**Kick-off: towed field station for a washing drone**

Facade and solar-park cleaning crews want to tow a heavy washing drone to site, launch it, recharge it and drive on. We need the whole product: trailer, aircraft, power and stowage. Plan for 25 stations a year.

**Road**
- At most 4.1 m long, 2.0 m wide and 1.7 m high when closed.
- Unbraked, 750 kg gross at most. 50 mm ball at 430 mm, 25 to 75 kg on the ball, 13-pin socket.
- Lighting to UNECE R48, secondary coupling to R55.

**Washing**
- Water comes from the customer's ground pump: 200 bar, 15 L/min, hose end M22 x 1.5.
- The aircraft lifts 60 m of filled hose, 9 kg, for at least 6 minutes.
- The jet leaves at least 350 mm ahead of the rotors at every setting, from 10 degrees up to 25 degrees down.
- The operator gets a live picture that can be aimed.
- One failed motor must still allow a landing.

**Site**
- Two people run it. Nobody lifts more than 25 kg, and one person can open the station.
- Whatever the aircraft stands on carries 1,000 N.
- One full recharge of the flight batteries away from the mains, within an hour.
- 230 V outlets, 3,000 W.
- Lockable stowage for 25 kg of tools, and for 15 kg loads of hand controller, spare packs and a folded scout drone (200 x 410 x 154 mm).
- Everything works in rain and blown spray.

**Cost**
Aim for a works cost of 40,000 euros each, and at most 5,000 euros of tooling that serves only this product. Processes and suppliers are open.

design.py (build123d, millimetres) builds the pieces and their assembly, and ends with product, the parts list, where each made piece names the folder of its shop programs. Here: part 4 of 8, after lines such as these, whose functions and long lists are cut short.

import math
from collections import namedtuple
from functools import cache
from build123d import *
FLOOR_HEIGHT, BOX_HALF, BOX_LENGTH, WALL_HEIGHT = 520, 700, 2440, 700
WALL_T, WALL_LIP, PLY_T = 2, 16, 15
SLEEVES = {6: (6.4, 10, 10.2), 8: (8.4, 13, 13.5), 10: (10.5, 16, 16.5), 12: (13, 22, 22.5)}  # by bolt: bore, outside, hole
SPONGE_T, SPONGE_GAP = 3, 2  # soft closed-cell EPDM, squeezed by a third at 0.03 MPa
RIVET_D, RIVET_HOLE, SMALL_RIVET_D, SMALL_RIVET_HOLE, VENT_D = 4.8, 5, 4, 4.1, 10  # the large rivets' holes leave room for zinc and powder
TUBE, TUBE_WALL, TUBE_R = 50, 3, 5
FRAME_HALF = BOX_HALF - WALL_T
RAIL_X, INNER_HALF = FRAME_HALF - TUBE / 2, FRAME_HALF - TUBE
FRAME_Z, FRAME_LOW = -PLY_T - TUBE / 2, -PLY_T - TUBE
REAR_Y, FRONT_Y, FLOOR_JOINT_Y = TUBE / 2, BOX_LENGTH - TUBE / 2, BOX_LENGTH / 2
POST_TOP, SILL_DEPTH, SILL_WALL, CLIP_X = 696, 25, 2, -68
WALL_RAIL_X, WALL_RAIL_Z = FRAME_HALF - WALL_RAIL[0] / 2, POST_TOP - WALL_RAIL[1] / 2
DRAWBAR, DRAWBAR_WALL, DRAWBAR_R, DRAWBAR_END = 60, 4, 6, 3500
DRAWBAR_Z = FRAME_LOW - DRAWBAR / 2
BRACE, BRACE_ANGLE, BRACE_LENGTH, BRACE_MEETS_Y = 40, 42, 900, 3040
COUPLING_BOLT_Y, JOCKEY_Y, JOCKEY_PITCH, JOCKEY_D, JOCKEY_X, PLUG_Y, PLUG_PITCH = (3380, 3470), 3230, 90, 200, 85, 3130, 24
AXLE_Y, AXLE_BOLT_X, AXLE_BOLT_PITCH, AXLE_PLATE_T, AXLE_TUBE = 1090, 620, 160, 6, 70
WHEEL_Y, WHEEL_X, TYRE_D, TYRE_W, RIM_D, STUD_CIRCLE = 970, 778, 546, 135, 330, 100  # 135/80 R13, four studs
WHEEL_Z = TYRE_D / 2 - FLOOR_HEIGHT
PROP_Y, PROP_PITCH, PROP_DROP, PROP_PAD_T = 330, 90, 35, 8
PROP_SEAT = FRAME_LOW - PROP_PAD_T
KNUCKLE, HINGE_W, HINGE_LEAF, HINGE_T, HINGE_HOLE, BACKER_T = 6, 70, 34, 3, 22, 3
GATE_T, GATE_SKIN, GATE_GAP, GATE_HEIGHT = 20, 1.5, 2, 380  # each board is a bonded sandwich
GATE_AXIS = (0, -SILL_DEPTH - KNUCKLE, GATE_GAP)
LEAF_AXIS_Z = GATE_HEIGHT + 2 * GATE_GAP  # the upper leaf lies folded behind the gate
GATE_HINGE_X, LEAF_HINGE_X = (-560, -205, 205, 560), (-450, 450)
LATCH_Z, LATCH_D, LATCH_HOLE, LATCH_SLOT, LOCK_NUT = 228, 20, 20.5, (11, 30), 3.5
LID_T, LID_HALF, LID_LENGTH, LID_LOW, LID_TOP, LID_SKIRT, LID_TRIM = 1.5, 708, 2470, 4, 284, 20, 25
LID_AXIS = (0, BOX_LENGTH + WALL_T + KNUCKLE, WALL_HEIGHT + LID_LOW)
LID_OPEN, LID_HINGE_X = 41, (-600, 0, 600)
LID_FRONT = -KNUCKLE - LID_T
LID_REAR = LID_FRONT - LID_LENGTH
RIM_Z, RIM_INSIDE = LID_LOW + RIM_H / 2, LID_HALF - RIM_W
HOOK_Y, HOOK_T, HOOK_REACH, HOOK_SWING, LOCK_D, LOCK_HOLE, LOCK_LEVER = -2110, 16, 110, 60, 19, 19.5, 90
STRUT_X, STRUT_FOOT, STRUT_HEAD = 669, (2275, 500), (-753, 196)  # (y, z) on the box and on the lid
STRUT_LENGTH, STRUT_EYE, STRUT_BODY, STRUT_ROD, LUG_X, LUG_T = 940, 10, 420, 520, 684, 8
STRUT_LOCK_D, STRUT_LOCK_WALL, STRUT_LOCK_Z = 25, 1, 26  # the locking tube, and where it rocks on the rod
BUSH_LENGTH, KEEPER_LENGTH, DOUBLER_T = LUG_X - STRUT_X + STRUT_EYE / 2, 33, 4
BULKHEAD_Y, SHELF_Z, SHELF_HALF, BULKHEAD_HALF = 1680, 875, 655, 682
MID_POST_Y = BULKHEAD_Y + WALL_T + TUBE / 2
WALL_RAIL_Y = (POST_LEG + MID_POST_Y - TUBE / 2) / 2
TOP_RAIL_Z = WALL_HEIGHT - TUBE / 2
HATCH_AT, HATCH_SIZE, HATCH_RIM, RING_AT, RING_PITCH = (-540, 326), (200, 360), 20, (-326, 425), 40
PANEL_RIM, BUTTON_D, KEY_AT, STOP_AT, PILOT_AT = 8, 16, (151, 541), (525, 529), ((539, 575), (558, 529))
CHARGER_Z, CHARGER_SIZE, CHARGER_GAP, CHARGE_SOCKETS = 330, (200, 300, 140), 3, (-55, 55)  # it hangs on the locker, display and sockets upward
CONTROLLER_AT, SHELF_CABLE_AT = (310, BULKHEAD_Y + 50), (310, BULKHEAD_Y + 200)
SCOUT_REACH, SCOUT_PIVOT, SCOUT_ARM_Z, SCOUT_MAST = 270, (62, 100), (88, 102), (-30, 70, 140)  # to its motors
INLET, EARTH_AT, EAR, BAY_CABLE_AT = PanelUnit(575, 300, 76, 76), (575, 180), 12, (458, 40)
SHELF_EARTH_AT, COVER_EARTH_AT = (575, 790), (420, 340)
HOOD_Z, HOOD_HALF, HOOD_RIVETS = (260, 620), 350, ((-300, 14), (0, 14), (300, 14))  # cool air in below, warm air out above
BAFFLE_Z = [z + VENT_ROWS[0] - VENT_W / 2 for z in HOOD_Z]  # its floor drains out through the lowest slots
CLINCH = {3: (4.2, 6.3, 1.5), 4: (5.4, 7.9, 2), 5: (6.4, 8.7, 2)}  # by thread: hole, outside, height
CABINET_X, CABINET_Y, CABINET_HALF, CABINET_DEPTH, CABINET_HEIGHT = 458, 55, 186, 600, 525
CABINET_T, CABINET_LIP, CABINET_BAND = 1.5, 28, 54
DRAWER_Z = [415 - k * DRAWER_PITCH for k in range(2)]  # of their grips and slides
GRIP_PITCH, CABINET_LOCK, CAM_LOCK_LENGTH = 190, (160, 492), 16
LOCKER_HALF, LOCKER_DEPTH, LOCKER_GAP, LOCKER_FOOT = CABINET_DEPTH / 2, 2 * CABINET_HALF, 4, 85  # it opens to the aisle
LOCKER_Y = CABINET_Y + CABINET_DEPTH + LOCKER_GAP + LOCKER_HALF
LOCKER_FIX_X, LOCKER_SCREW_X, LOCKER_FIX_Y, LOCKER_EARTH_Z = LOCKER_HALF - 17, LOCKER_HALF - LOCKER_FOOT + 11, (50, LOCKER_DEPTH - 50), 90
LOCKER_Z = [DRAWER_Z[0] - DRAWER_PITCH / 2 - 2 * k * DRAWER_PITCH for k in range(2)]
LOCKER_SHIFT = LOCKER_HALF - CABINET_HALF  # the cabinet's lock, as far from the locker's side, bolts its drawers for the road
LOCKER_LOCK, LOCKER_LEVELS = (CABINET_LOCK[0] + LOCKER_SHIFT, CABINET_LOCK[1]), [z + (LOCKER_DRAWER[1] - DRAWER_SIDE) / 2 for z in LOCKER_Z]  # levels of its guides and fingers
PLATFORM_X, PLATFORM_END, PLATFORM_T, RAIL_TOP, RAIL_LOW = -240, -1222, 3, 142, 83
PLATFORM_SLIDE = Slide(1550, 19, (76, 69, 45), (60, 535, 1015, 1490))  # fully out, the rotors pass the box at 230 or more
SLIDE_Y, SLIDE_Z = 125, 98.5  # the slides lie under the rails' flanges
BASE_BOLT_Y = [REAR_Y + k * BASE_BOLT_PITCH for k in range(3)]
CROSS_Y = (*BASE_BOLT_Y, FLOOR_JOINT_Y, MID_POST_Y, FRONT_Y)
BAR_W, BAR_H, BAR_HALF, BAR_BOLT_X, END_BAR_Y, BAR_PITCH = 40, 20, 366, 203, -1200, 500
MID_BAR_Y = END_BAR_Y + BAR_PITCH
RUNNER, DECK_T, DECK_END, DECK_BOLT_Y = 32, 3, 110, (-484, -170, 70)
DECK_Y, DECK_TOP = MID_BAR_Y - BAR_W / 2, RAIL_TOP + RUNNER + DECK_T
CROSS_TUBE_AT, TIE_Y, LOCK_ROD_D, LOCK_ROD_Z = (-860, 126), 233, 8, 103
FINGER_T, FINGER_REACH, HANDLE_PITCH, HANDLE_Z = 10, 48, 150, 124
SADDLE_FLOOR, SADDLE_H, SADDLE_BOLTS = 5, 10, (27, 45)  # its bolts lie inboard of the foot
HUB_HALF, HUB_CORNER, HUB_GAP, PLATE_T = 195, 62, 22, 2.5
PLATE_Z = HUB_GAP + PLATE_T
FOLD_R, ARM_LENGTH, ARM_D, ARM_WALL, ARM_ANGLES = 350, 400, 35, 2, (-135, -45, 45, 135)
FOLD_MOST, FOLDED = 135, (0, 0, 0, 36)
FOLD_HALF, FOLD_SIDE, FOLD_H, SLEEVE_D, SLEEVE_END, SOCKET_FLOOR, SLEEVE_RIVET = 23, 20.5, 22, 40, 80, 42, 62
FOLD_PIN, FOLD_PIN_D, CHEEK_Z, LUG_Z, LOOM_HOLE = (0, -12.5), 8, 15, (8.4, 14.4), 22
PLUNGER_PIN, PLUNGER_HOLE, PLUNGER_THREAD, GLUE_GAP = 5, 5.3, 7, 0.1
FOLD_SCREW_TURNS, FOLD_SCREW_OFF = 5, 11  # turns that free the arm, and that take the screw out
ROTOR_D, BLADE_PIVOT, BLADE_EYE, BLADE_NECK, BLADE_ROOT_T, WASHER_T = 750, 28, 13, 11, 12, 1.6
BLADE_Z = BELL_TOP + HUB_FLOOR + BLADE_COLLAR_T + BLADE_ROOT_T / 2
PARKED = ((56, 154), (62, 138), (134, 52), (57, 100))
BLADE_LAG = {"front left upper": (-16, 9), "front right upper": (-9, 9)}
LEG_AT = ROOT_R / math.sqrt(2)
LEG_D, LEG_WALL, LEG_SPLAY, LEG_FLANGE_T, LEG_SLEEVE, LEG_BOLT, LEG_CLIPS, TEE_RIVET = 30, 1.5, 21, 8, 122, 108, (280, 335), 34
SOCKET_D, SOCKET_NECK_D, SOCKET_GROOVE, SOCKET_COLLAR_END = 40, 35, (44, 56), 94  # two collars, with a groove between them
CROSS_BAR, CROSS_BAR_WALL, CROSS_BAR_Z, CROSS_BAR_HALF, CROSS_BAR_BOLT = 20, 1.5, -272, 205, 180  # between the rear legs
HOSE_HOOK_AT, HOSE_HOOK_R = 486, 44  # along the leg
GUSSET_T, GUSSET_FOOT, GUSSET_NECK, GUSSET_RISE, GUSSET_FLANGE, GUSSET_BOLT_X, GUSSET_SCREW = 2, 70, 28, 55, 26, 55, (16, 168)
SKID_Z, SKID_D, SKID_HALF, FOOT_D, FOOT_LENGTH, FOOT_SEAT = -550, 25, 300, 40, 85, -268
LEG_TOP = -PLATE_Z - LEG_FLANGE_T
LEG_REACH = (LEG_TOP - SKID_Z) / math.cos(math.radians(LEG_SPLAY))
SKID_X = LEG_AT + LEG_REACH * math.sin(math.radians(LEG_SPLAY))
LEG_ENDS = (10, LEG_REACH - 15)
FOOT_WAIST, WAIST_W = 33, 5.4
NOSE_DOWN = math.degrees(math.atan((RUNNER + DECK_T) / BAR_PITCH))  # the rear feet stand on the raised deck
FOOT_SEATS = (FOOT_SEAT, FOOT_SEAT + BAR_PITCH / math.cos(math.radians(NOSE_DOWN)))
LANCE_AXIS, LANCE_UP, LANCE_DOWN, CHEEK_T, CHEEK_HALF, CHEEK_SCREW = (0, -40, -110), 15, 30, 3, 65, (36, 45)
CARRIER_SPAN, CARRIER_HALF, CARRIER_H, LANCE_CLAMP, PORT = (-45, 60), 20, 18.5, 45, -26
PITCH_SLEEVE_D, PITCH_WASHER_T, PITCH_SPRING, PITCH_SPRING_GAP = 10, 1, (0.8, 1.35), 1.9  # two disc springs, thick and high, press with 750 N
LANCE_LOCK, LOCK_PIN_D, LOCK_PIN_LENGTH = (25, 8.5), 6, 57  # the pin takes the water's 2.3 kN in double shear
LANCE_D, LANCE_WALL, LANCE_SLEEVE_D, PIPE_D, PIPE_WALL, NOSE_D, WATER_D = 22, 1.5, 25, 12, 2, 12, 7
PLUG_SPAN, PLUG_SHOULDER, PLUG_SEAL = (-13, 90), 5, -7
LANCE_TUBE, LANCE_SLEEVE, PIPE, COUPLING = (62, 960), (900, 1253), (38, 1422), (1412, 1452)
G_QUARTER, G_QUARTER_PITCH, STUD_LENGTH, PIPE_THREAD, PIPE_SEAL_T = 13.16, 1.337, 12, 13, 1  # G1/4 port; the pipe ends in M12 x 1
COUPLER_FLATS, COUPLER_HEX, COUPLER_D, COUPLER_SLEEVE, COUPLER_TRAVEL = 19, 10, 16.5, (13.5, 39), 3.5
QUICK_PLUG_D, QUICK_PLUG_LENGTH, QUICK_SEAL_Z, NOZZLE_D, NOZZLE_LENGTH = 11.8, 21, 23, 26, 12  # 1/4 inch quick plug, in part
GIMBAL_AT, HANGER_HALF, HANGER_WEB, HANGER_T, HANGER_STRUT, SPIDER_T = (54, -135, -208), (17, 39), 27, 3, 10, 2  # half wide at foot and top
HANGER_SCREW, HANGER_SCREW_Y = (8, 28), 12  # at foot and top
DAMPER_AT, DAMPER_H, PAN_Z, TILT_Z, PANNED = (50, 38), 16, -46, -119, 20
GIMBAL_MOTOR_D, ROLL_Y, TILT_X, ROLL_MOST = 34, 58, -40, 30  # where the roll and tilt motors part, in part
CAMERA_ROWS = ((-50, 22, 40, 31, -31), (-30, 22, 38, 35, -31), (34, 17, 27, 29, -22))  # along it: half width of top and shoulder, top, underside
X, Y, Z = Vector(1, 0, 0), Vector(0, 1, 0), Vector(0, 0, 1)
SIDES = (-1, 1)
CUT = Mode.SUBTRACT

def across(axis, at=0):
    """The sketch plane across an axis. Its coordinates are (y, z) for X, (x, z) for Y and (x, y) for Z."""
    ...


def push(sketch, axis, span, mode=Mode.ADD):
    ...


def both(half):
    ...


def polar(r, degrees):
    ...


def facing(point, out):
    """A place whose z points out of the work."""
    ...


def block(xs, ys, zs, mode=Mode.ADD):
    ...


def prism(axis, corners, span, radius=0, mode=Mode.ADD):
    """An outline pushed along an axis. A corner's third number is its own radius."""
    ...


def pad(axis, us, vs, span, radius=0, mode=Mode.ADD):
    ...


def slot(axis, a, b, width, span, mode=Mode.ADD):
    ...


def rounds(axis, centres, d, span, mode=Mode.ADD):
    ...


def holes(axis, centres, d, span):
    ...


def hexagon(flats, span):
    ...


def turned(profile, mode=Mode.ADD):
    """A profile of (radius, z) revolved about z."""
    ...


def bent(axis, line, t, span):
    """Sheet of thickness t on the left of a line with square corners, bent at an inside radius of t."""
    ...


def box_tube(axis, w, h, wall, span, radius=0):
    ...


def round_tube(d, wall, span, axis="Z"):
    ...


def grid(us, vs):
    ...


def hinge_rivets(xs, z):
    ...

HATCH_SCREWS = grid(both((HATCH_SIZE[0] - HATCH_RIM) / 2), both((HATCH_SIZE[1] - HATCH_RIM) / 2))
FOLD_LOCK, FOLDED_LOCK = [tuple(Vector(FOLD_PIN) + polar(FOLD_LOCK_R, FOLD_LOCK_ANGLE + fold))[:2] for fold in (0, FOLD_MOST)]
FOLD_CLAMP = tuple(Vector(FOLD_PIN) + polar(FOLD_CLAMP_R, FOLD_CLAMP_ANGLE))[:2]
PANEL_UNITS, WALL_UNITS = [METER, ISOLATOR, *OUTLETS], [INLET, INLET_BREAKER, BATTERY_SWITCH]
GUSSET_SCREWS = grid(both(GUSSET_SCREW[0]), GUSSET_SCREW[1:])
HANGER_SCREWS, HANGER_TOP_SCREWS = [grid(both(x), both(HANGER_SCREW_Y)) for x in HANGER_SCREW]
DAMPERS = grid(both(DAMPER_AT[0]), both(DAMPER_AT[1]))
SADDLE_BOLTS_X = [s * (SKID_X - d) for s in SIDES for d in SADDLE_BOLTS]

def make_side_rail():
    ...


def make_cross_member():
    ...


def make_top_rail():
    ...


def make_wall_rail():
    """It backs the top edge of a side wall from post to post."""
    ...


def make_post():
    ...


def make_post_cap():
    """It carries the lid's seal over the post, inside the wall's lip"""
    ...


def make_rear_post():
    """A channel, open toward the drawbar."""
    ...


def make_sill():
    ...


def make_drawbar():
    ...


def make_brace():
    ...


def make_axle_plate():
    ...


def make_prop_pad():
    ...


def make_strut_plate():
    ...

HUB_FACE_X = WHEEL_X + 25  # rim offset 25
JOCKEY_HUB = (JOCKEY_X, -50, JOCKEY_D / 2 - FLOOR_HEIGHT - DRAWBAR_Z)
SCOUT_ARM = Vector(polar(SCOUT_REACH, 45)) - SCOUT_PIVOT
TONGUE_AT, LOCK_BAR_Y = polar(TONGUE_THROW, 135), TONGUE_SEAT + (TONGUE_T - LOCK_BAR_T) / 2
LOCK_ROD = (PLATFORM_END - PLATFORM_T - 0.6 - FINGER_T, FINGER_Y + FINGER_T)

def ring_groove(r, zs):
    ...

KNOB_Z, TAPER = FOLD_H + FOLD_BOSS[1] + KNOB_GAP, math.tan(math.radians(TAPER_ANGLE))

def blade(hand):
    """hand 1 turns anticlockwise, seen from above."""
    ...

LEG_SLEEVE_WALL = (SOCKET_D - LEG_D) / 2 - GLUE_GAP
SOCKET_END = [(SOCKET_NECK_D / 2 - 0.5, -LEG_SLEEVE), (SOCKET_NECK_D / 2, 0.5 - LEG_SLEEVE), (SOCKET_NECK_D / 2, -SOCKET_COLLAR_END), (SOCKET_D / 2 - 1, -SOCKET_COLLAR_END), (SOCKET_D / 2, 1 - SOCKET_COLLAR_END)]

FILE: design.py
def make_leg_sleeve():
    with BuildPart() as sleeve:
        bore = SOCKET_D / 2 - LEG_SLEEVE_WALL
        turned([(bore, -LEG_SLEEVE), *SOCKET_END, (SOCKET_D / 2, 20), (bore, 20)])
        ring_groove(SOCKET_NECK_D / 2, [-z for z in SOCKET_GROOVE])
        split(bisect_by=Plane((0, 0, 0), z_dir=Z.rotate(Axis.Y, LEG_SPLAY)), keep=Keep.BOTTOM)
        holes("Y", [(0, -LEG_BOLT)], 5.1, both(ARM_D))
    return sleeve.part


def make_leg():
    with BuildPart() as leg:
        round_tube(LEG_D, LEG_WALL, (-LEG_ENDS[1], -LEG_ENDS[0]))
        holes("Y", [(0, -LEG_BOLT)], 5.1, both(LEG_D))
        holes("Y", [(0, TEE_RIVET - LEG_REACH)], SMALL_RIVET_HOLE, both(LEG_D))
    return leg.part


FITTING_D = LEG_D + 6


def make_leg_clip():
    with BuildPart() as clip:
        rounds("Z", [(0, 0)], FITTING_D, both(11))
        pad("Y", (-44, -10), both(8), both(5), 3)
        holes("Z", [(0, 0)], LEG_D + 0.3, both(11))
        holes("Y", [(-34, 0)], 6, both(5))
    return clip.part


COLLAR_X = LEG_AT + (LEG_TOP - CROSS_BAR_Z) * math.tan(math.radians(LEG_SPLAY))


def make_bar_collar():
    """Origin where the cross bar's axis meets the leg's. A gusset stiffens the socket that takes the bar's end."""
    socket, end, lean = CROSS_BAR / 2 + 3, CROSS_BAR_BOLT - 14 - COLLAR_X, Location((0, 0, 0), (0, -LEG_SPLAY, 0))
    with BuildPart() as collar:
        pad("X", both(socket), both(socket), (end, 0), 3)
        prism("Y", [(end, 0), (0, 0), (-20, 44), (-33, 39), (end, socket)], both(3))
        with Locations(lean * Pos(0, 0, 14)):
            Cylinder(FITTING_D / 2, 66)
            Cylinder(LEG_D / 2 + 0.15, 120, mode=CUT)
        pad("X", both(CROSS_BAR / 2 + 0.15), both(CROSS_BAR / 2 + 0.15), (end, CROSS_BAR_HALF + 0.5 - COLLAR_X), 0, CUT)
        holes("Y", [(CROSS_BAR_BOLT - COLLAR_X, 0)], 4.5, both(socket))
    return collar.part


def make_cross_bar():
    with BuildPart() as bar:
        box_tube("X", CROSS_BAR, CROSS_BAR, CROSS_BAR_WALL, both(CROSS_BAR_HALF))
        holes("Y", grid([*both(CROSS_BAR_BOLT), *both(GUSSET_BOLT_X)], [0]), 4.5, both(CROSS_BAR))
    return bar.part


def make_bar_gusset():
    """It ties the cross bar to the hub; origin on the bar's rear face."""
    top, low = -PLATE_Z - CROSS_BAR_Z, CROSS_BAR / 2
    half = [(GUSSET_FOOT, -low), (GUSSET_FOOT, low), (GUSSET_NECK, GUSSET_RISE), (GUSSET_NECK, top + 1)]
    with BuildPart() as gusset:
        bent("X", [(GUSSET_FLANGE, top), (0, top), (0, -low)], GUSSET_T, both(GUSSET_FOOT))
        with BuildSketch(across("Y", -1)) as outline:
            Polygon(*half, *[(-x, z) for x, z in half[::-1]], align=None)
        push(outline.sketch, "Y", (-1, GUSSET_FLANGE + 1), Mode.INTERSECT)
        pad("Y", both(GUSSET_NECK - 12), (GUSSET_RISE - 15, top - 30), (0, GUSSET_T), 10, CUT)
        holes("Y", grid(both(GUSSET_BOLT_X), [0]), 4.5, (0, GUSSET_T))
        holes("Z", [(x, y - LEG_AT - CROSS_BAR / 2) for x, y in GUSSET_SCREWS], 4.5, (top - GUSSET_T, top))
    return gusset.part


def make_hose_hook():
    """Bonded round the left front leg; the hose is hung in it between flights."""
    r, centre = HOSE_HOOK_R, (-FITTING_D / 2 - 8, 14 - HOSE_HOOK_R)
    with BuildPart() as hook:
        with BuildSketch(across("Y", -8)) as bow:
            with Locations(centre):
                Circle(r)
            with Locations((centre[0] + 2, centre[1] - 3)):
                Circle(r - 6, mode=CUT)
            Polygon((-8, 16), (-8, centre[1]), (centre[0] - r, centre[1] + 4), (centre[0] - r, 16), align=None, mode=Mode.INTERSECT)
        push(bow.sketch, "Y", both(8))
        rounds("Z", [(0, 0)], FITTING_D, (-6, 15))
        holes("Z", [(0, 0)], LEG_D + 0.3, (-2 * r, 15))
    return hook.part


def ribs(d, count, span):
    """Grooves along z round a sleeve of diameter d."""
    holes("Z", [polar(d / 2 + 0.5, 360 * (k + 0.5) / count) for k in range(count)], 3.5, span)


def make_skid_tee():
    """Origin on the skid's axis, which runs along z; the leg leaves toward +x."""
    with BuildPart() as tee:
        turned([(0, -30), (FOOT_D / 2 - 3, -30), (FOOT_D / 2, -26), (FOOT_D / 2, 26), (FOOT_D / 2 - 3, 30), (0, 30)])
        ribs(FOOT_D, 14, both(30))
        rounds("X", [(0, 0)], FITTING_D, (0, 52))
        holes("X", [(0, 0)], LEG_D + 0.3, (LEG_REACH - LEG_ENDS[1], 52))
        holes("Z", [(0, 0)], SKID_D + 0.3, both(30))
        holes("Z", [(TEE_RIVET, 0)], SMALL_RIVET_HOLE + 0.1, both(LEG_D))
    return tee.part


def make_skid():
    with BuildPart() as skid:
        round_tube(SKID_D, LEG_WALL, both(SKID_HALF - 5), "Y")
    return skid.part


def make_skid_foot():
    with BuildPart() as foot:
        turned([(0, 0), (FOOT_D / 2, 0, 6), (FOOT_D / 2, -FOOT_LENGTH), (SKID_D / 2, -FOOT_LENGTH), (SKID_D / 2, -5), (0, -5)])
        ribs(FOOT_D, 14, (-FOOT_LENGTH, -8))
        for seat in FOOT_SEATS:
            ring_groove(FOOT_WAIST / 2, [abs(seat) - SKID_HALF + z for z in both(WAIST_W / 2)])
    return foot.part


# ======== Lance: its round pieces run along +z ========
def make_lance_cheek():
    """Origin on the pivot; the flange turns toward +x. The slots are cut twice, so that it serves on either side."""
    top, pin = -PLATE_Z - LANCE_AXIS[2], Vector(LANCE_LOCK)
    with BuildPart() as cheek:
        bent("Y", [(CHEEK_SCREW[0] - CARRIER_HALF + 11, top), (0, top), (0, -40)], CHEEK_T, both(CHEEK_HALF))
        fillet(cheek.edges().filter_by(Axis.X).group_by(Axis.Z)[0], 20)
        with BuildSketch(across("X")):
            for radius, above, width in ((LANCE_CLAMP, 0, PITCH_SLEEVE_D + 0.3), (pin.length, pin.get_angle(X), LOCK_PIN_D + 0.6)):
                for start in (above - LANCE_DOWN, 180 - above - LANCE_UP):
                    with BuildLine(mode=Mode.PRIVATE) as arc:
                        CenterArc((0, 0), radius, start, LANCE_UP + LANCE_DOWN)
                    SlotArc(arc.line.edge(), width)
        extrude(amount=CHEEK_T, mode=CUT)
        holes("X", [(0, 0)], PITCH_SLEEVE_D + 0.2, (0, CHEEK_T))
        pad("X", both(35), (28, top - 22), (0, CHEEK_T), 10, CUT)
        holes("Z", grid([CHEEK_SCREW[0] - CARRIER_HALF], both(CHEEK_SCREW[1])), 5.5, (top - CHEEK_T, top))
    return cheek.part


PITCH_STEM = CHEEK_T + PITCH_WASHER_T + PITCH_SPRING_GAP
PITCH_SLEEVE_PROFILE = [(3.05, -PITCH_STEM), (PITCH_SLEEVE_D / 2, -PITCH_STEM), (PITCH_SLEEVE_D / 2, 0), (10, 0), (10, 2), (3.05, 2)]


def make_pitch_sleeve():
    """Its screw clamps it to the carrier, so its length sets the springs' force; origin under its flange"""
    with BuildPart() as sleeve:
        turned(PITCH_SLEEVE_PROFILE)
    return sleeve.part


WATER_END, PORT_THREAD, PORT_CORE, PIVOT_DEPTH, SEAL_LEAD_IN = PORT - 7, 13.2, 11.8, 11.2, 0.8


def make_lance_carrier():
    """The lance enters from -y."""
    with BuildPart() as carrier:
        block(both(CARRIER_HALF), (-CARRIER_SPAN[1], -CARRIER_SPAN[0]), both(CARRIER_H))
        holes("Y", [(0, 0)], LANCE_D + 0.1, (-CARRIER_SPAN[1], -PLUG_SHOULDER))
        holes("Y", [(0, 0)], NOSE_D, (-PLUG_SHOULDER, -WATER_END))
        holes("Z", [(0, -PORT)], PORT_CORE, (-CARRIER_H, 0))
        holes("Z", [(0, -PORT)], G_QUARTER, (-CARRIER_H, PORT_THREAD - CARRIER_H))  # G1/4, ISO 228
        chamfer(carrier.edges().filter_by(GeomType.CIRCLE).filter_by(lambda e: abs(e.radius - NOSE_D / 2) < 0.01).sort_by(Axis.Y)[0], SEAL_LEAD_IN)
        holes("X", [(-LANCE_LOCK[0], LANCE_LOCK[1])], LOCK_PIN_D + 0.1, both(CARRIER_HALF))
        holes("X", [(-LANCE_CLAMP, 0)], 6, both(CARRIER_HALF))
        for side in SIDES:
            holes("X", [(0, 0)], 6, sorted((side * CARRIER_HALF, side * (CARRIER_HALF - PIVOT_DEPTH))))
    return carrier.part


NOSE_R, SPIGOT_R, PIPE_SOCKET = NOSE_D / 2 - 0.03, LANCE_D / 2 - LANCE_WALL - 0.05, PIPE_D / 2 + 0.05
PLUG_PROFILE = [(WATER_D / 2, PLUG_SPAN[0]), (NOSE_R - 0.5, PLUG_SPAN[0]), (NOSE_R, PLUG_SPAN[0] + 1.2), (NOSE_R, PLUG_SHOULDER), (LANCE_D / 2 - 0.8, PLUG_SHOULDER),
                (LANCE_D / 2, PLUG_SHOULDER + 0.8), (LANCE_D / 2, LANCE_TUBE[0]), (SPIGOT_R, LANCE_TUBE[0]), (SPIGOT_R, PLUG_SPAN[1] - 0.5), (SPIGOT_R - 0.5, PLUG_SPAN[1]),
                (PIPE_SOCKET, PLUG_SPAN[1]), (PIPE_SOCKET, PIPE[0]), (WATER_D / 2, PIPE[0])]
SEAL_GROOVE, LOCK_GROOVE = (4.8, (PLUG_SEAL - 1, PLUG_SEAL + 1)), (LANCE_LOCK[1] - LOCK_PIN_D / 2 - 0.15, [LANCE_LOCK[0] + z for z in both(LOCK_PIN_D / 2 + 0.2)])


def make_lance_plug():
    with BuildPart() as plug:
        turned(PLUG_PROFILE)
        ring_groove(*SEAL_GROOVE)
        ring_groove(*LOCK_GROOVE)
    return plug.part


def make_lock_pin():
    r = LOCK_PIN_D / 2 - 0.02
    with BuildPart() as pin:
        turned([(0, -LOCK_PIN_LENGTH), (r - 0.9, -LOCK_PIN_LENGTH), (r, 0.9 - LOCK_PIN_LENGTH), (r, 0), (5, 0), (5, 2), (3, 2), (3, 18.5, 0.6), (0, 18.5)])
        slot("Z", (-10, 0), (10, 0), 12, (2, 15))
    return pin.part


def seal_ring(seal):
    return ring(seal.web, seal.outside, seal.t)


def seal_lip(seal):
    r, web = seal.bore / 2, seal.web / 2 - 0.01
    lower = [(r, 0.3 * seal.t), (0.75 * r + 0.25 * web, -seal.lip), ((r + web) / 2, -seal.lip), (web, 0)]
    with BuildPart() as lip:
        turned(lower + [(x, seal.t - z) for x, z in lower[::-1]])
    return lip.part


LANCE_SLEEVE_WALL = (LANCE_SLEEVE_D - LANCE_D) / 2 - GLUE_GAP


def plain_tube(d, wall, span):
    with BuildPart() as tube:
        round_tube(d, wall, span)
    return tube.part


def make_lance_pipe():
    return plain_tube(PIPE_D, PIPE_WALL, (0, PIPE[1] - PIPE[0]))


def make_lance_tube():
    return plain_tube(LANCE_D, LANCE_WALL, (0, LANCE_TUBE[1] - LANCE_TUBE[0]))


def make_lance_sleeve():
    return plain_tube(LANCE_SLEEVE_D, LANCE_SLEEVE_WALL, (0, LANCE_SLEEVE[1] - LANCE_SLEEVE[0]))


def make_lance_bush():
    with BuildPart() as bush:
        turned([(PIPE_D / 2 + 0.15, -20), (LANCE_D / 2 - 0.5, -20), (LANCE_D / 2, -19), (LANCE_D / 2, 0), (LANCE_SLEEVE_D / 2, 0), (LANCE_SLEEVE_D / 2, 3), (PIPE_D / 2 + 0.15, 3)])
    return bush.part


COUPLER_LENGTH, COUPLER_SEAT, QUICK_BORE = COUPLING[1] - COUPLING[0], PIPE[1] - COUPLING[0] + PIPE_SEAL_T, QUICK_PLUG_D / 2 + 0.05


def make_coupler_body():
    r, floor, lip = COUPLER_D / 2, COUPLER_LENGTH - QUICK_PLUG_LENGTH - 0.5, COUPLER_SLEEVE[1]
    with BuildPart() as body:
        hexagon(COUPLER_FLATS, (0, COUPLER_HEX))
        turned([(0, 0), (COUPLER_FLATS / 2, 0), (COUPLER_FLATS / 2 + 2, 1.2), (COUPLER_FLATS / 2 + 2, COUPLER_HEX - 1.2), (COUPLER_FLATS / 2, COUPLER_HEX), (0, COUPLER_HEX)], Mode.INTERSECT)
        turned([(0, COUPLER_HEX), (r, COUPLER_HEX), (r, lip), (r + 0.8, lip), (r + 0.8, COUPLER_LENGTH), (0, COUPLER_LENGTH)])
        turned([(0, 0), (PIPE_D / 2, 0), (PIPE_D / 2, COUPLER_SEAT), (WATER_D / 2, COUPLER_SEAT), (WATER_D / 2, floor), (QUICK_BORE, floor), (QUICK_BORE, COUPLER_LENGTH - 0.5),
                (QUICK_BORE + 0.5, COUPLER_LENGTH), (0, COUPLER_LENGTH)], CUT)
        holes("Z", [(0, 0)], QUICK_PLUG_D + 2.4, [QUICK_SEAL_Z + z for z in both(1.05)])
    return body.part

def make_coupler_sleeve():
    """Pulled back against its spring, it frees the nozzle."""
    bore, r, (start, end) = COUPLER_D / 2 + 0.05, COUPLER_D / 2 + 1.5, COUPLER_SLEEVE
    with BuildPart() as sleeve:
        turned([(bore, start), (r - 0.5, start), (r, start + 0.5), (r, end - 7, 6), (r + 1.3, end - 3.5), (r + 1.3, end - 0.5), (r + 0.8, end), (bore, end)])
        for z in range(3):
            ring_groove(r - 0.4, (start + 4 + 3 * z, start + 5.2 + 3 * z))
    return sleeve.part


def make_coupler_seal():
    with BuildPart() as seal:
        Torus(QUICK_PLUG_D / 2 + 0.6, 0.75)
    return seal.part


def make_nozzle():
    r, plug, end = NOZZLE_D / 2, QUICK_PLUG_D / 2, -QUICK_PLUG_LENGTH
    with BuildPart() as nozzle:
        turned([(3, end), (plug - 0.8, end), (plug, end + 1.5), (plug, -10), (plug - 1.2, -8.8), (plug - 1.2, -6.2), (plug, -5), (plug, 0), (r - 3, 0), (r, 3), (r, NOZZLE_LENGTH, 1.5),
                (7, NOZZLE_LENGTH), (5, 7), (0.65, 6), (0.65, 3), (3, 0)])
        ribs(NOZZLE_D, 14, (1, NOZZLE_LENGTH - 2.5))
    return nozzle.part


def make_hose_swivel():
    """G1/4 into the carrier, M22 x 1.5 for the hose."""
    with BuildPart() as swivel:
        hexagon(22, (0, 9))
        turned([(0, -STUD_LENGTH), (G_QUARTER / 2, -STUD_LENGTH), (G_QUARTER / 2, 0), (9, 0), (9, 24), (11, 24), (11, 40), (0, 40)])
        holes("Z", [(0, 0)], WATER_D, (-STUD_LENGTH, 40))
    return swivel.part


# ======== Gimbal camera, from the foot of its hanger ========
def make_gimbal_hanger():
    """Two struts in a V, with a flange at each end; a pair of these, face to face, makes the frame."""
    top, (foot, head), straight = -PLATE_Z - GIMBAL_AT[2], HANGER_HALF, 22
    half = [(foot, -1), (foot, straight), (head, top - straight), (head, top + 1)]
    with BuildPart() as hanger:
        bent("X", [(2, 0), (HANGER_WEB, 0), (HANGER_WEB, top), (2, top)], HANGER_T, both(head + 1))
        with BuildSketch(across("Y", 0)) as outline:
            Polygon(*half, *[(-x, z) for x, z in half[::-1]], align=None)
        push(outline.sketch, "Y", (0, HANGER_WEB + 1), Mode.INTERSECT)
        window = [(foot - HANGER_STRUT, straight), (head - HANGER_STRUT, top - straight)]
        prism("Y", window + [(-x, z) for x, z in window[::-1]], (HANGER_WEB - HANGER_T, HANGER_WEB), 5, CUT)
        holes("Z", grid(both(HANGER_SCREW[0]), [HANGER_SCREW_Y]), 4.5, (0, HANGER_T))
        holes("Z", grid(both(HANGER_SCREW[1]), [HANGER_SCREW_Y]), 4.5, (top - HANGER_T, top))
    return hanger.part


def spider(span):
    for x, y in DAMPERS[:2]:
        slot("Z", (x, y), (-x, -y), 15, span)
    pad("Z", both(30), both(HANGER_WEB + 1), span, 6)


def make_damper_plate():
    with BuildPart() as plate:
        spider((-SPIDER_T, 0))
        holes("Z", DAMPERS, 3.4, (-SPIDER_T, 0))
        holes("Z", HANGER_SCREWS, 4.5, (-SPIDER_T, 0))
    return plate.part


def make_damper():
    with BuildPart() as damper:
        turned([(1.5, 0), (5, 0), (7.5, -DAMPER_H / 2, 8), (5, -DAMPER_H), (1.5, -DAMPER_H), (1.5, -DAMPER_H - 4), (0, -DAMPER_H - 4), (0, -6), (1.5, -6)])
    return damper.part


def make_gimbal_base():
    top = -SPIDER_T - DAMPER_H
    with BuildPart() as base:
        spider((top - 5, top))
        pad("Z", both(28), both(24), (top - 12, top + 9), 5)  # its controller
        rounds("Z", [(0, 0)], GIMBAL_MOTOR_D, (PAN_Z + 0.2, top))
        rounds("Z", [(0, 0)], 10, (PAN_Z - 14, top))
        rounds("Z", [(0, 0)], 16, (PAN_Z - 14, PAN_Z - 11))
        holes("Z", DAMPERS, 3, (top - 5, top))
    return base.part


def make_gimbal_yoke():
    """From the pan motor it reaches down behind the camera to the roll motor."""
    back = ROLL_Y + 18
    with BuildPart() as yoke:
        rounds("Z", [(0, 0)], GIMBAL_MOTOR_D, (PAN_Z - 17, PAN_Z))
        prism("X", [(0, PAN_Z - 5), (34, PAN_Z - 5, 30), (back, TILT_Z + 32, 30), (back, TILT_Z), (back - 11, TILT_Z), (back - 11, TILT_Z + 27, 20), (29, PAN_Z - 16, 20), (0, PAN_Z - 16)], both(9))
        rounds("Y", [(0, TILT_Z)], GIMBAL_MOTOR_D, (ROLL_Y + 0.2, back + 2))
        holes("Y", [(0, TILT_Z)], 10.1, (ROLL_Y, ROLL_Y + 12))
        holes("Y", [(0, TILT_Z)], 16.2, (ROLL_Y + 8.8, ROLL_Y + 12.2))
        holes("Z", [(0, 0)], 10.1, (PAN_Z - 14.2, PAN_Z))
        holes("Z", [(0, 0)], 16.2, (PAN_Z - 14.2, PAN_Z - 10.8))
    return yoke.part


def make_gimbal_arm():
    """From the roll motor it reaches round the camera's side to the tilt motor; origin where their axes cross."""
    out, front = TILT_X - 12, ROLL_Y - 9
    with BuildPart() as arm:
        rounds("Y", [(0, 0)], GIMBAL_MOTOR_D, (front - 1, ROLL_Y))
        prism("Z", [(0, ROLL_Y - 1), (out + 1, ROLL_Y - 1, 30), (out + 1, 0), (TILT_X - 3, 0), (TILT_X - 3, front, 22), (0, front)], both(10))
        with Locations(facing((TILT_X - 0.2, 0, 0), -X)):
            Cone(GIMBAL_MOTOR_D / 2 + 2, GIMBAL_MOTOR_D / 2 - 2, TILT_X - out, align=(Align.CENTER, Align.CENTER, Align.MIN))
        rounds("Y", [(0, 0)], 10, (ROLL_Y, ROLL_Y + 12))
        rounds("Y", [(0, 0)], 16, (ROLL_Y + 9, ROLL_Y + 12))
        holes("X", [(0, 0)], 10.1, (TILT_X - 9, TILT_X))
        holes("X", [(0, 0)], 16.2, (TILT_X - 9.2, TILT_X - 5.8))
    return arm.part


def camera_section(y, crown, shoulder, top, under, inset=0):
    half = [(crown - inset / 2, top - inset), (shoulder - inset, 4), (shoulder - inset, under / 2), (shoulder - 10 - inset / 2, under + inset)]
    with BuildSketch(across("Y", y), mode=Mode.PRIVATE) as section:
        Polygon(*half, *[(-x, z) for x, z in half[::-1]], align=None)
        fillet(section.vertices(), 4)
    return section.sketch.face()


def make_gimbal_camera():
    """A wedge that widens to its hood, with a sunk cooling panel on top."""
    nose, brow, tail = CAMERA_ROWS
    slope = math.degrees(math.atan((brow[3] - tail[3]) / (tail[0] - brow[0])))
    with BuildPart() as camera:
        loft([camera_section(*row) for row in CAMERA_ROWS], ruled=True)
        extrude(camera_section(*nose, 3), amount=8, dir=Y, mode=CUT)
        for at, d in (((-9, -4), 36), ((22, -12), 14), ((14, 14), 10)):
            holes("Y", [at], d, (nose[0], nose[0] + 11))  # zoom lens, thermal lens, range finder
        with BuildSketch(Plane(Location((0, (brow[0] + tail[0]) / 2, (brow[3] + tail[3]) / 2), (-slope, 0, 0)))):
            RectangleRounded(20, 48, 3)
        extrude(amount=2, both=True, mode=CUT)
        rounds("X", [(0, 0)], GIMBAL_MOTOR_D, (TILT_X, -10))
        rounds("X", [(0, 0)], 10, (TILT_X - 9, TILT_X))
        rounds("X", [(0, 0)], 16, (TILT_X - 9, TILT_X - 6))
    return camera.part


# ======== Standard parts ========
HEADS = {  # head diameter or width across flats, and height, by thread
    "ISO7380": {3: (5.7, 1.65), 4: (7.6, 2.2), 5: (9.5, 2.75), 6: (10.5, 3.3)},
    "ISO4762": {5: (8.5, 5), 6: (10, 6)}, "ISO10642": {6: (13.44, 3.72)}, "TAPPING": {2.9: (5.5, 2.4), 4.8: (9.1, 4)},
    "ISO4017": {6: (10, 4), 8: (13, 5.3), 10: (16, 6.4), 12: (18, 7.5)},
    "ISO10511": {4: (7, 3.2, 5), 5: (8, 4.7, 6.2), 6: (10, 5.2, 7), 8: (13, 6.8, 9.2)},
    "ISO7040": {10: (16, 8.4, 11.9), 12: (18, 10.8, 14.9)}}


def ring(bore, outside, height):
    return plain_tube(outside, (outside - bore) / 2, (0, height))


@cache
def fastener(name):
    """A screw or nut by its standard's name."""
    kind, size = name.split()
    d, length = [float(v) for v in (size.lstrip("M") + "x0").split("x")[:2]]
    head, high, *more = HEADS.get(kind, {}).get(d, (0, 0))
    r = d / 2
    shank = [(0, -length), (r - 0.1 * d, -length), (r, 0.1 * d - length)]
    with BuildPart() as part:
        if kind in ("ISO10511", "ISO7040"):
            hexagon(head, (0, high))
            turned([(0, high), (0.47 * head, high), (0.4 * head, more[0]), (0, more[0])])
            holes("Z", [(0, 0)], d, (0, more[0]))
        elif kind == "ISO4017":
            turned(shank + [(r, 0), (0, 0)])
            hexagon(head, (0, high))
        elif kind == "TAPPING":
            turned([(0, -length), (0.5, -length), (r, 0.8 * d - length), (r, 0), (head / 2, 0), (head / 2, 0.58 * high), (head / 3, high), (0, high)])
            for w, h in ((head / 2, 1), (1, head / 2)):
                block(both(w / 2), both(h / 2), (high / 2, high), CUT)
        else:
            turned(shank + {"ISO7380": [(r, 0), (head / 2, 0), (head / 2, 0.15 * high), (0.45 * head, 0.45 * high), (0.22 * head, high), (0, high)],
                            "ISO4762": [(r, 0), (head / 2, 0), (head / 2, high), (0, high)],
                            "ISO10642": [(r, -high), (head / 2, 0), (0, 0)], "ISO4026": [(r, 0), (0, 0)]}[kind])
            with BuildSketch(across("Z", high if kind in ("ISO7380", "ISO4762") else 0)):
                RegularPolygon({"ISO4762": 0.4, "ISO4026": 0.25}.get(kind, 0.31) * d, 6, major_radius=False)
            extrude(amount=-0.4 * d, mode=CUT)
    return part.part


RIVETS = {RIVET_D: (10.1, 0.7, 2, 7, 2.95), SMALL_RIVET_D: (8.4, 0.59, 1.7, 5.8, 2.45)}  # head, rim, crown, set end, mandrel


@cache
def blind_rivet(d, grip):
    head, rim, crown, bulb, mandrel = RIVETS[d]
    with BuildPart() as rivet:
        turned([(mandrel / 2, crown), (0.3 * head, crown - 0.3), (head / 2, rim), (head / 2, 0), (d / 2, 0), (d / 2, -grip), (bulb / 2, -grip - 0.6), (0.54 * d, -grip - d), (mandrel / 2, -grip - d)])
    return rivet.part


GROMMETS = {12: (8, 15), 16: (12, 19), 30: (24, 35)}  # by hole: bore and flange


def grommet(hole, bore, flange, panel):
    with BuildPart() as part:
        turned([(bore / 2, 2), (flange / 2, 2, 0.8), (flange / 2, 0), (hole / 2, 0), (hole / 2, -panel), (flange / 2, -panel), (flange / 2, -panel - 2, 0.8), (bore / 2, -panel - 2)])
    return part.part


def make_thumb_screw():
    with BuildPart() as screw:
        turned([(0, -10), (2.5, -10), (2.5, 0), (5, 0), (5, 4), (7, 4), (7, 8), (0, 8)])
        ribs(15.5, 12, (4, 8))
    return screw.part


def clinch_nut(d):
    hole, outside, height = CLINCH[d]
    with BuildPart() as nut:
        turned([(d / 2, -0.9), (hole / 2, -0.9), (hole / 2, 0), (outside / 2, 0), (outside / 2, height), (d / 2, height)])
    return nut.part


def make_o_ring():
    with BuildPart() as seal:
        Torus(SEAL_GROOVE[0] + 0.6, 0.75)
    return seal.part


# ======== Links: a body, and the frame in which its pieces are placed ========
Link = namedtuple("Link", "body frame")
Copy = namedtuple("Copy", "name piece link place part")
HERE = Location()
UPSIDE_DOWN, HALF_TURN = Rot(180, 0, 0), Rot(0, 0, 180)
HAND = {-1: "left", 1: "right"}


def on(link, place, body=None):
    return Link(body or link.body, link.frame * place)


def point(link, p=(0, 0, 0)):
    return [round(v, 3) for v in (link.frame * Pos(*p)).position]


def heading(link, way):
    return [round(v, 6) for v in ((link.frame * Pos(*way)).position - link.frame.position).normalized()]


BOX = Link("trailer", Pos(0, 0, FLOOR_HEIGHT))
WHEELS = [on(BOX, Plane((s * HUB_FACE_X, WHEEL_Y, WHEEL_Z), Y, s * X).location, f"{HAND[s]} wheel") for s in SIDES]
PROPS = [on(BOX, Pos(s * RAIL_X, PROP_Y, PROP_SEAT - PROP_DROP), f"{HAND[s]} prop") for s in SIDES]
JOCKEY = on(BOX, Pos(0, JOCKEY_Y, DRAWBAR_Z) * facing(JOCKEY_HUB, X), "jockey wheel")
LID = on(BOX, Pos(LID_AXIS) * Rot(-LID_OPEN, 0, 0), "lid")
LOCK_PLACES = [Pos(s * (LID_HALF + LID_T), HOOK_Y, RIM_Z) for s in SIDES]
HOOKS = [on(LID, place * Rot(HOOK_SWING, 0, 0), f"{HAND[s]} hook") for s, place in zip(SIDES, LOCK_PLACES)]
STRUT_LINE = Vector(point(LID, (0, *STRUT_HEAD))) - Vector(point(BOX, (0, *STRUT_FOOT)))
STRUT_RODS = [on(BOX, Plane((s * STRUT_X, *STRUT_FOOT), X, STRUT_LINE).location, f"{HAND[s]} strut rod") for s in SIDES]
STRUT_TUBES = [on(rod, Pos(0, 0, STRUT_LINE.length) * UPSIDE_DOWN, f"{HAND[s]} strut") for s, rod in zip(SIDES, STRUT_RODS)]
STRUT_LOCK = on(STRUT_RODS[1], Pos(0, 0, STRUT_LOCK_Z), "strut lock")  # on the cord's side alone, so that one person can shut the lid
GATE = on(BOX, Pos(GATE_AXIS) * UPSIDE_DOWN, "tailgate")
LEAF = on(GATE, Pos(0, 0, LEAF_AXIS_Z) * UPSIDE_DOWN, "upper leaf")
LATCH_PLACES = [Plane((x, KNUCKLE, LATCH_Z), X, -Y).location for x in both(RAIL_X)]
LATCHES = {board.body: [on(board, place, f"{HAND[s]} {board.body} latch") for s, place in zip(SIDES, LATCH_PLACES)] for board in (GATE, LEAF)}
CABINET = on(BOX, Pos(CABINET_X, CABINET_Y, 0))
LOCKER = on(BOX, Pos(CABINET_X - CABINET_HALF, LOCKER_Y, 0) * Rot(0, 0, -90))
CHARGER = on(LOCKER, Plane((-LOCKER_HALF - CHARGER_GAP, LOCKER_DEPTH / 2, CHARGER_Z), -Y, -X).location)
DRAWER_LOCK = on(CABINET, Plane((CABINET_LOCK[0], 0, CABINET_LOCK[1]), X, -Y).location, "drawer lock")
LOCK_BAR = on(CABINET, Pos(0, LOCK_BAR_Y, 0), "lock bar")
LOCKER_KEY = on(LOCKER, Plane((LOCKER_LOCK[0], 0, LOCKER_LOCK[1]), X, -Y).location, "locker lock")
LOCKER_BAR = on(LOCKER, Pos(LOCKER_SHIFT, LOCK_BAR_Y, 0), "locker bar")
DRAWERS = [on(CABINET, Pos(0, CABINET_T, z), f"drawer {k + 1}") for k, z in enumerate(DRAWER_Z)]
LOCKER_DRAWERS = [on(LOCKER, Pos(0, CABINET_T, z), f"locker drawer {k + 1}") for k, z in enumerate(LOCKER_Z)]
TRACK = on(BOX, Pos(PLATFORM_X, 0, 0))
STAGES, PLATFORM = [on(TRACK, HERE, f"{HAND[s]} slide stage") for s in SIDES], on(TRACK, HERE, "platform")
PLATFORM_LOCK = on(PLATFORM, Pos(0, LOCK_ROD[0], LOCK_ROD_Z), "platform lock")
BAR_SEATS = [(END_BAR_Y, RAIL_TOP), (MID_BAR_Y, DECK_TOP)]
SADDLES = [(s * SKID_X, y, z + BAR_H) for y, z in BAR_SEATS for s in SIDES]
CONTROLLER = on(BOX, Pos(*CONTROLLER_AT, SHELF_Z), "controller")
SCOUT = on(BOX, Pos(-205, BULKHEAD_Y + 300, SHELF_Z) * Rot(0, 0, 28), "scout drone")
SCOUT_ARMS = {(side, end): on(SCOUT, Plane((side * SCOUT_PIVOT[0], end * SCOUT_PIVOT[1], 0), (side * SCOUT_ARM.X, end * SCOUT_ARM.Y, 0), Z).location,
                              f"scout {'rear' if end > 0 else 'front'} {HAND[side]} arm") for side, end in grid(SIDES, SIDES)}
SCOUT_AERIAL = on(SCOUT, Pos(SCOUT_MAST), "scout mast")

DRONE = on(PLATFORM, Pos(0, END_BAR_Y, RAIL_TOP + BAR_H + SADDLE_FLOOR + FOOT_D / 2) * Rot(NOSE_DOWN, 0, 0) * Pos(0, -FOOT_SEAT, -SKID_Z), "drone")
CORNERS = ("front left", "front right", "rear right", "rear left")
ROOTS = [on(DRONE, Rot(0, 0, a) * Pos(FOLD_R, 0, 0)) for a in ARM_ANGLES]
ARMS = [on(root, Pos(FOLD_PIN) * Rot(0, 0, -fold) * Pos(-Vector(FOLD_PIN)), f"{c} arm") for root, fold, c in zip(ROOTS, FOLDED, CORNERS)]
LOCK_LIFT = [CHEEK_Z - LUG_Z[1] - PLUNGER_PIN if fold else 0 for fold in FOLDED]  # on a folded arm the pin rides on the lug
ARM_LOCKS = [on(root, Pos(*FOLD_LOCK, FOLD_H - lift), f"{c} arm lock") for root, lift, c in zip(ROOTS, LOCK_LIFT, CORNERS)]
SCREW_OUT = [FOLD_SCREW_TURNS if fold else 0 for fold in FOLDED]  # and its screw is backed off, a millimetre a turn
ARM_SCREWS = [on(root, facing((*FOLD_CLAMP, -KNOB_Z - out), -Z), f"{c} arm screw") for root, out, c in zip(ROOTS, SCREW_OUT, CORNERS)]
Rotor = namedtuple("Rotor", "arm motor rotor blades level hand parked lags")
ROTORS = []
for k, arm in enumerate(ARMS):
    for level, aim in zip((1, -1), PARKED[k]):
        name = f"{CORNERS[k]} {'upper' if level > 0 else 'lower'}"
        motor = on(arm, Pos(ARM_LENGTH, 0, 0) * (HERE if level > 0 else UPSIDE_DOWN))
        parked = level * (aim - ARM_ANGLES[k] + FOLDED[k])
        rotor = on(motor, Rot(0, 0, parked), f"{name} rotor")
        lags = BLADE_LAG.get(name, (0, 0))
        blades = [on(rotor, Rot(0, 0, 180 * n) * Pos(BLADE_PIVOT, 0, BLADE_Z) * Rot(0, 0, lag), f"{name} blade {n + 1}") for n, lag in enumerate(lags)]
        ROTORS.append(Rotor(arm, motor, rotor, blades, level, level * (-1) ** k, parked, lags))
MOTORS, SPINNERS = [r.motor for r in ROTORS], [r.rotor for r in ROTORS]
GEAR = [on(DRONE, turn) for turn in (HERE, HALF_TURN)]
LEG_PLACES = [Pos(LEG_AT, y, LEG_TOP) * Rot(0, -LEG_SPLAY, 0) for y in both(LEG_AT)]
CARRIER = on(DRONE, Pos(LANCE_AXIS), "lance pitch")
LANCE = on(CARRIER, Rot(90, 0, 0), "lance")
COUPLER, NOZZLE = on(LANCE, Pos(0, 0, COUPLING[0]), "coupler sleeve"), on(LANCE, Pos(0, 0, COUPLING[1]), "nozzle")
LANCE_PIN = on(CARRIER, Plane((-CARRIER_HALF - CHEEK_T, -LANCE_LOCK[0], LANCE_LOCK[1]), Z, -X).location, "lance lock")
GIMBAL = on(DRONE, Pos(GIMBAL_AT))
PAN = on(GIMBAL, Rot(0, 0, PANNED), "camera pan")
ROLL = on(PAN, Pos(0, 0, TILT_Z), "camera roll")
TILT = on(ROLL, HERE, "camera tilt")

COPIES, STANDARD = [], {}
RIVET_GRIPS = {RIVET_D: ((8, 4), (10, 6), (12, 8)), SMALL_RIVET_D: ((8, 5), (10, 6.5))}  # length and thickest stack


def fit(piece, part, links, places=(HERE,)):
    """Copies of a piece at each of the places, in each of the links."""
    placed = []
    for link in links if isinstance(links, list) else [links]:
        for place in places:
            COPIES.append(Copy(f"{piece}-{sum(c.piece == piece for c in COPIES) + 1}", piece, link, place, part))
            placed.append(link.frame * place * part)
    return placed


def screws(piece, standard, links, places):
    STANDARD[piece] = {"bought": standard}
    return fit(piece, fastener(standard), links, places)


def rivets(piece, grip, links, places, d=RIVET_D, stainless=False):
    length = next(length for length, most in RIVET_GRIPS[d] if grip <= most)
    standard, material, finish, grams = (15983, "stainless steel 304", "stainless steel", 1.4) if stainless else (15977, "aluminium AlMg3.5", "aluminium", 0.6)
    STANDARD[piece] = {"bought": f"blind rivet ISO {standard} {d} x {length}, set in a stack of {grip}", "material": material, "finish": finish, "grams": grams, "set": True}
    return fit(piece, blind_rivet(d, grip), links, places)


def sleeves(piece, bolt, length, links, places):
    """Crush sleeves; each goes down from its place."""
    bore, d, _ = SLEEVES[bolt]
    STANDARD[piece] = {"bought": f"spacer sleeve {bore} x {d} x {length}", "material": "stainless steel 304", "finish": "stainless steel", "grams": round(0.0062 * (d * d - bore * bore) * length)}
    return fit(piece, plain_tube(d, (d - bore) / 2, (-length, 0)), links, places)


def grommets(piece, hole, panel, links, places):
    bore, flange = GROMMETS[hole]
    STANDARD[piece] = {"bought": f"cable grommet {hole} x {bore} for {panel} sheet", "material": "rubber EPDM", "finish": "black rubber", "grams": hole / 10, "flexible": True}
    return fit(piece, grommet(hole, bore, flange, panel), links, places)


def heads(axis, at, points, way):
    """Places on the plane across an axis, facing along it (1) or against it (-1)."""
    return [facing(across(axis, at).from_local_coords(p), {"X": X, "Y": Y, "Z": Z}[axis] * way) for p in points]


def outside(half, points, way=1):
    """Places on both sides x = +-half, facing out (1) or in (-1)."""
    return [place for s in SIDES for place in heads("X", s * half, points, s * way)]


def spots(points, z=0):
    return [Pos(x, y, z) for x, y in points]


def on_bulkhead(*units):
    return [Pos(u[0], BULKHEAD_Y, u[1]) for u in units]


def either_hand(x, y=0, z=0):
    """A piece on the right, and turned about z on the left."""
    return [Pos(-x, y, z) * HALF_TURN, Pos(x, y, z)]


def slides(x, y, z):
    return [Pos(-x, y, z), Pos(x, y, z) * Rot(0, 180, 0)]


def side_rivets(x, d):
    return [facing((x, s * d / 2, 0), s * Y) for s in SIDES]


def on_legs(places):
    return [leg * place for leg in LEG_PLACES for place in places]


def blade_copies(piece, hand):
    part = blade(hand)
    return [c for r in ROTORS if r.hand == hand for c in fit(piece, part, r.blades, [HERE if r.level > 0 else UPSIDE_DOWN])]


if __name__ == "__main__":
    brace_place = Pos(DRAWBAR / 2, BRACE_MEETS_Y, FRAME_LOW - BRACE / 2) * Rot(0, 0, BRACE_ANGLE - 90)
    left_brace = Pos(-DRAWBAR / 2, BRACE_MEETS_Y, FRAME_LOW - BRACE / 2) * Rot(0, 0, -90 - BRACE_ANGLE) * UPSIDE_DOWN
    axle_bolts = grid(both(AXLE_BOLT_X), [AXLE_Y + y for y in both(AXLE_BOLT_PITCH / 2)])
    jockey_bolts = [(JOCKEY_Y + y, DRAWBAR_Z) for y in both(JOCKEY_PITCH / 2)]
    lid_hinges, leaf_hinges = [Pos(x, 0, 0) * HALF_TURN for x in LID_HINGE_X], [Pos(x, 0, 0) for x in LEAF_HINGE_X]
    gate_hinges, leaf_face = [Pos(x, 0, 0) for x in GATE_HINGE_X], KNUCKLE - HINGE_T
    lid_corners = [Pos(s * LID_HALF, y, 0) * Rot(0, 0, a) for s, y, a in ((1, LID_FRONT, 0), (-1, LID_FRONT, 90), (-1, LID_REAR, 180), (1, LID_REAR, 270))]
    cap_face, bush_end = KNUCKLE + GATE_T + WALL_T, LUG_X - BUSH_LENGTH
    keeper_end, front_face = FRAME_HALF - DOUBLER_T - KEEPER_LENGTH, BOX_LENGTH + WALL_T
    hatch_screws, clips = [(HATCH_AT[0] + x, HATCH_AT[1] + z) for x, z in HATCH_SCREWS], grid([CLIP_X], (*BASE_BOLT_Y[1:], FLOOR_JOINT_Y, FRONT_Y))
    cover_face = front_face + SPONGE_GAP + WALL_T
    hoods, baffles = [list(zip((cover_face, front_face), zs)) for zs in (HOOD_Z, BAFFLE_Z)]
    port = Pos(0, -PORT, -CARRIER_H) * UPSIDE_DOWN
    earth_studs = (heads("Y", front_face, [EARTH_AT], 1) + heads("Y", BULKHEAD_Y, [EARTH_AT], -1) + heads("Y", BOX_LENGTH - TUBE, [SHELF_EARTH_AT], 1)
                   + heads("Y", cover_face, [COVER_EARTH_AT], 1))
    earth_washers, chassis_earth = [stud * Pos(0, 0, -WALL_T) * UPSIDE_DOWN for stud in earth_studs], facing((EARTH_AT[0], FRONT_Y, WALL_HEIGHT - TUBE), -Z)
    locker_earth, lid_bolts = (LOCKER_DEPTH / 2, LOCKER_EARTH_Z), hinge_rivets(LID_HINGE_X, HINGE_HOLE)
    in_front_wall = {unit: [Pos(unit.x, front_face, unit.z) * HALF_TURN * Rot(0, 90, 0)] for unit in WALL_UNITS}
    slide_screws = [(SLIDE_Y + y, SLIDE_Z) for y in PLATFORM_SLIDE.holes]
    bar_bolts = [[(x, y) for x in both(BAR_BOLT_X)] for y, z in BAR_SEATS]
    deck_bolts = grid(both(BAR_BOLT_X), DECK_BOLT_Y)
    saddle_bolts = [(x, y, z + BAR_H) for y, z in BAR_SEATS for x in SADDLE_BOLTS_X]

    collar_y, under_bars = PLATFORM_END - LOCK_ROD[0], [facing((x, y, z - BAR_H), -Z) for x, y, z in saddle_bolts]
    fingers = [Pos(0, FINGER_T / 2, 0) * Rot(0, 90, 0), Pos(0, LOCK_ROD[1] - LOCK_ROD[0] - FINGER_T / 2, 0)]
    buttons = [KEY_AT, STOP_AT, *PILOT_AT]
    quarters, ends = [Rot(0, 0, 90 * k) for k in range(4)], (HERE, HALF_TURN)
    catch_face = Location((0, -HUB_HALF - 3, 0), (90, 0, 0))
    blade_bolts = grid(both(BLADE_PIVOT), [0])
    hanger_top = -PLATE_Z - GIMBAL_AT[2]
    cheek_face, liner = CARRIER_HALF + CHEEK_T, (LOOM_HOLE - 3, LOOM_HOLE - GLUE_GAP)
    pitch_screws, spring_face = [(0, 0), (-LANCE_CLAMP, 0)], CARRIER_HALF + PITCH_STEM - PITCH_SPRING_GAP / 2
    assembly = Compound(children=[
        *fit("Side rail", make_side_rail(), BOX, spots(grid(both(RAIL_X), [0]), FRAME_Z)),  # Side rail
        *fit("Cross member", make_cross_member(), BOX, spots(grid([0], CROSS_Y), FRAME_Z)),  # Cross member
        *fit("Rear post", make_rear_post(), BOX, spots(grid(both(RAIL_X), [REAR_Y]))),  # Rear post
        *fit("Post", make_post(), BOX, [Pos(x, y, 0) * turn for y, turn in ((MID_POST_Y, HERE), (FRONT_Y, HALF_TURN)) for x in both(RAIL_X)]),  # Post
        *fit("Top rail", make_top_rail(), BOX, [Pos(0, FRONT_Y, TOP_RAIL_Z)]),  # Top rail
        *fit("Post cap", make_post_cap(), BOX, either_hand(INNER_HALF, FRONT_Y, POST_TOP)),  # Post cap
        *fit("Sill", make_sill(), BOX, [Pos(0, -SILL_DEPTH / 2, -TUBE / 2)]),  # Sill
        *fit("Drawbar", make_drawbar(), BOX, [Pos(0, 0, DRAWBAR_Z)]),  # Drawbar
        *fit("Drawbar brace", make_brace(), BOX, [left_brace, brace_place]),  # Drawbar brace
        *fit("Axle plate", make_axle_plate(), BOX, either_hand(AXLE_BOLT_X, AXLE_Y, FRAME_LOW)),  # Axle plate
        *fit("Prop pad", make_prop_pad(), BOX, spots(grid(both(RAIL_X), [PROP_Y]), PROP_SEAT)),  # Prop pad
        *fit("Strut plate", make_strut_plate(), BOX, [Pos(x, *STRUT_FOOT) for x in both(LUG_X + LUG_T / 2)]),  # Strut plate
        *fit("Wall rail", make_wall_rail(), BOX, either_hand(WALL_RAIL_X, WALL_RAIL_Y, WALL_RAIL_Z)),  # Wall rail
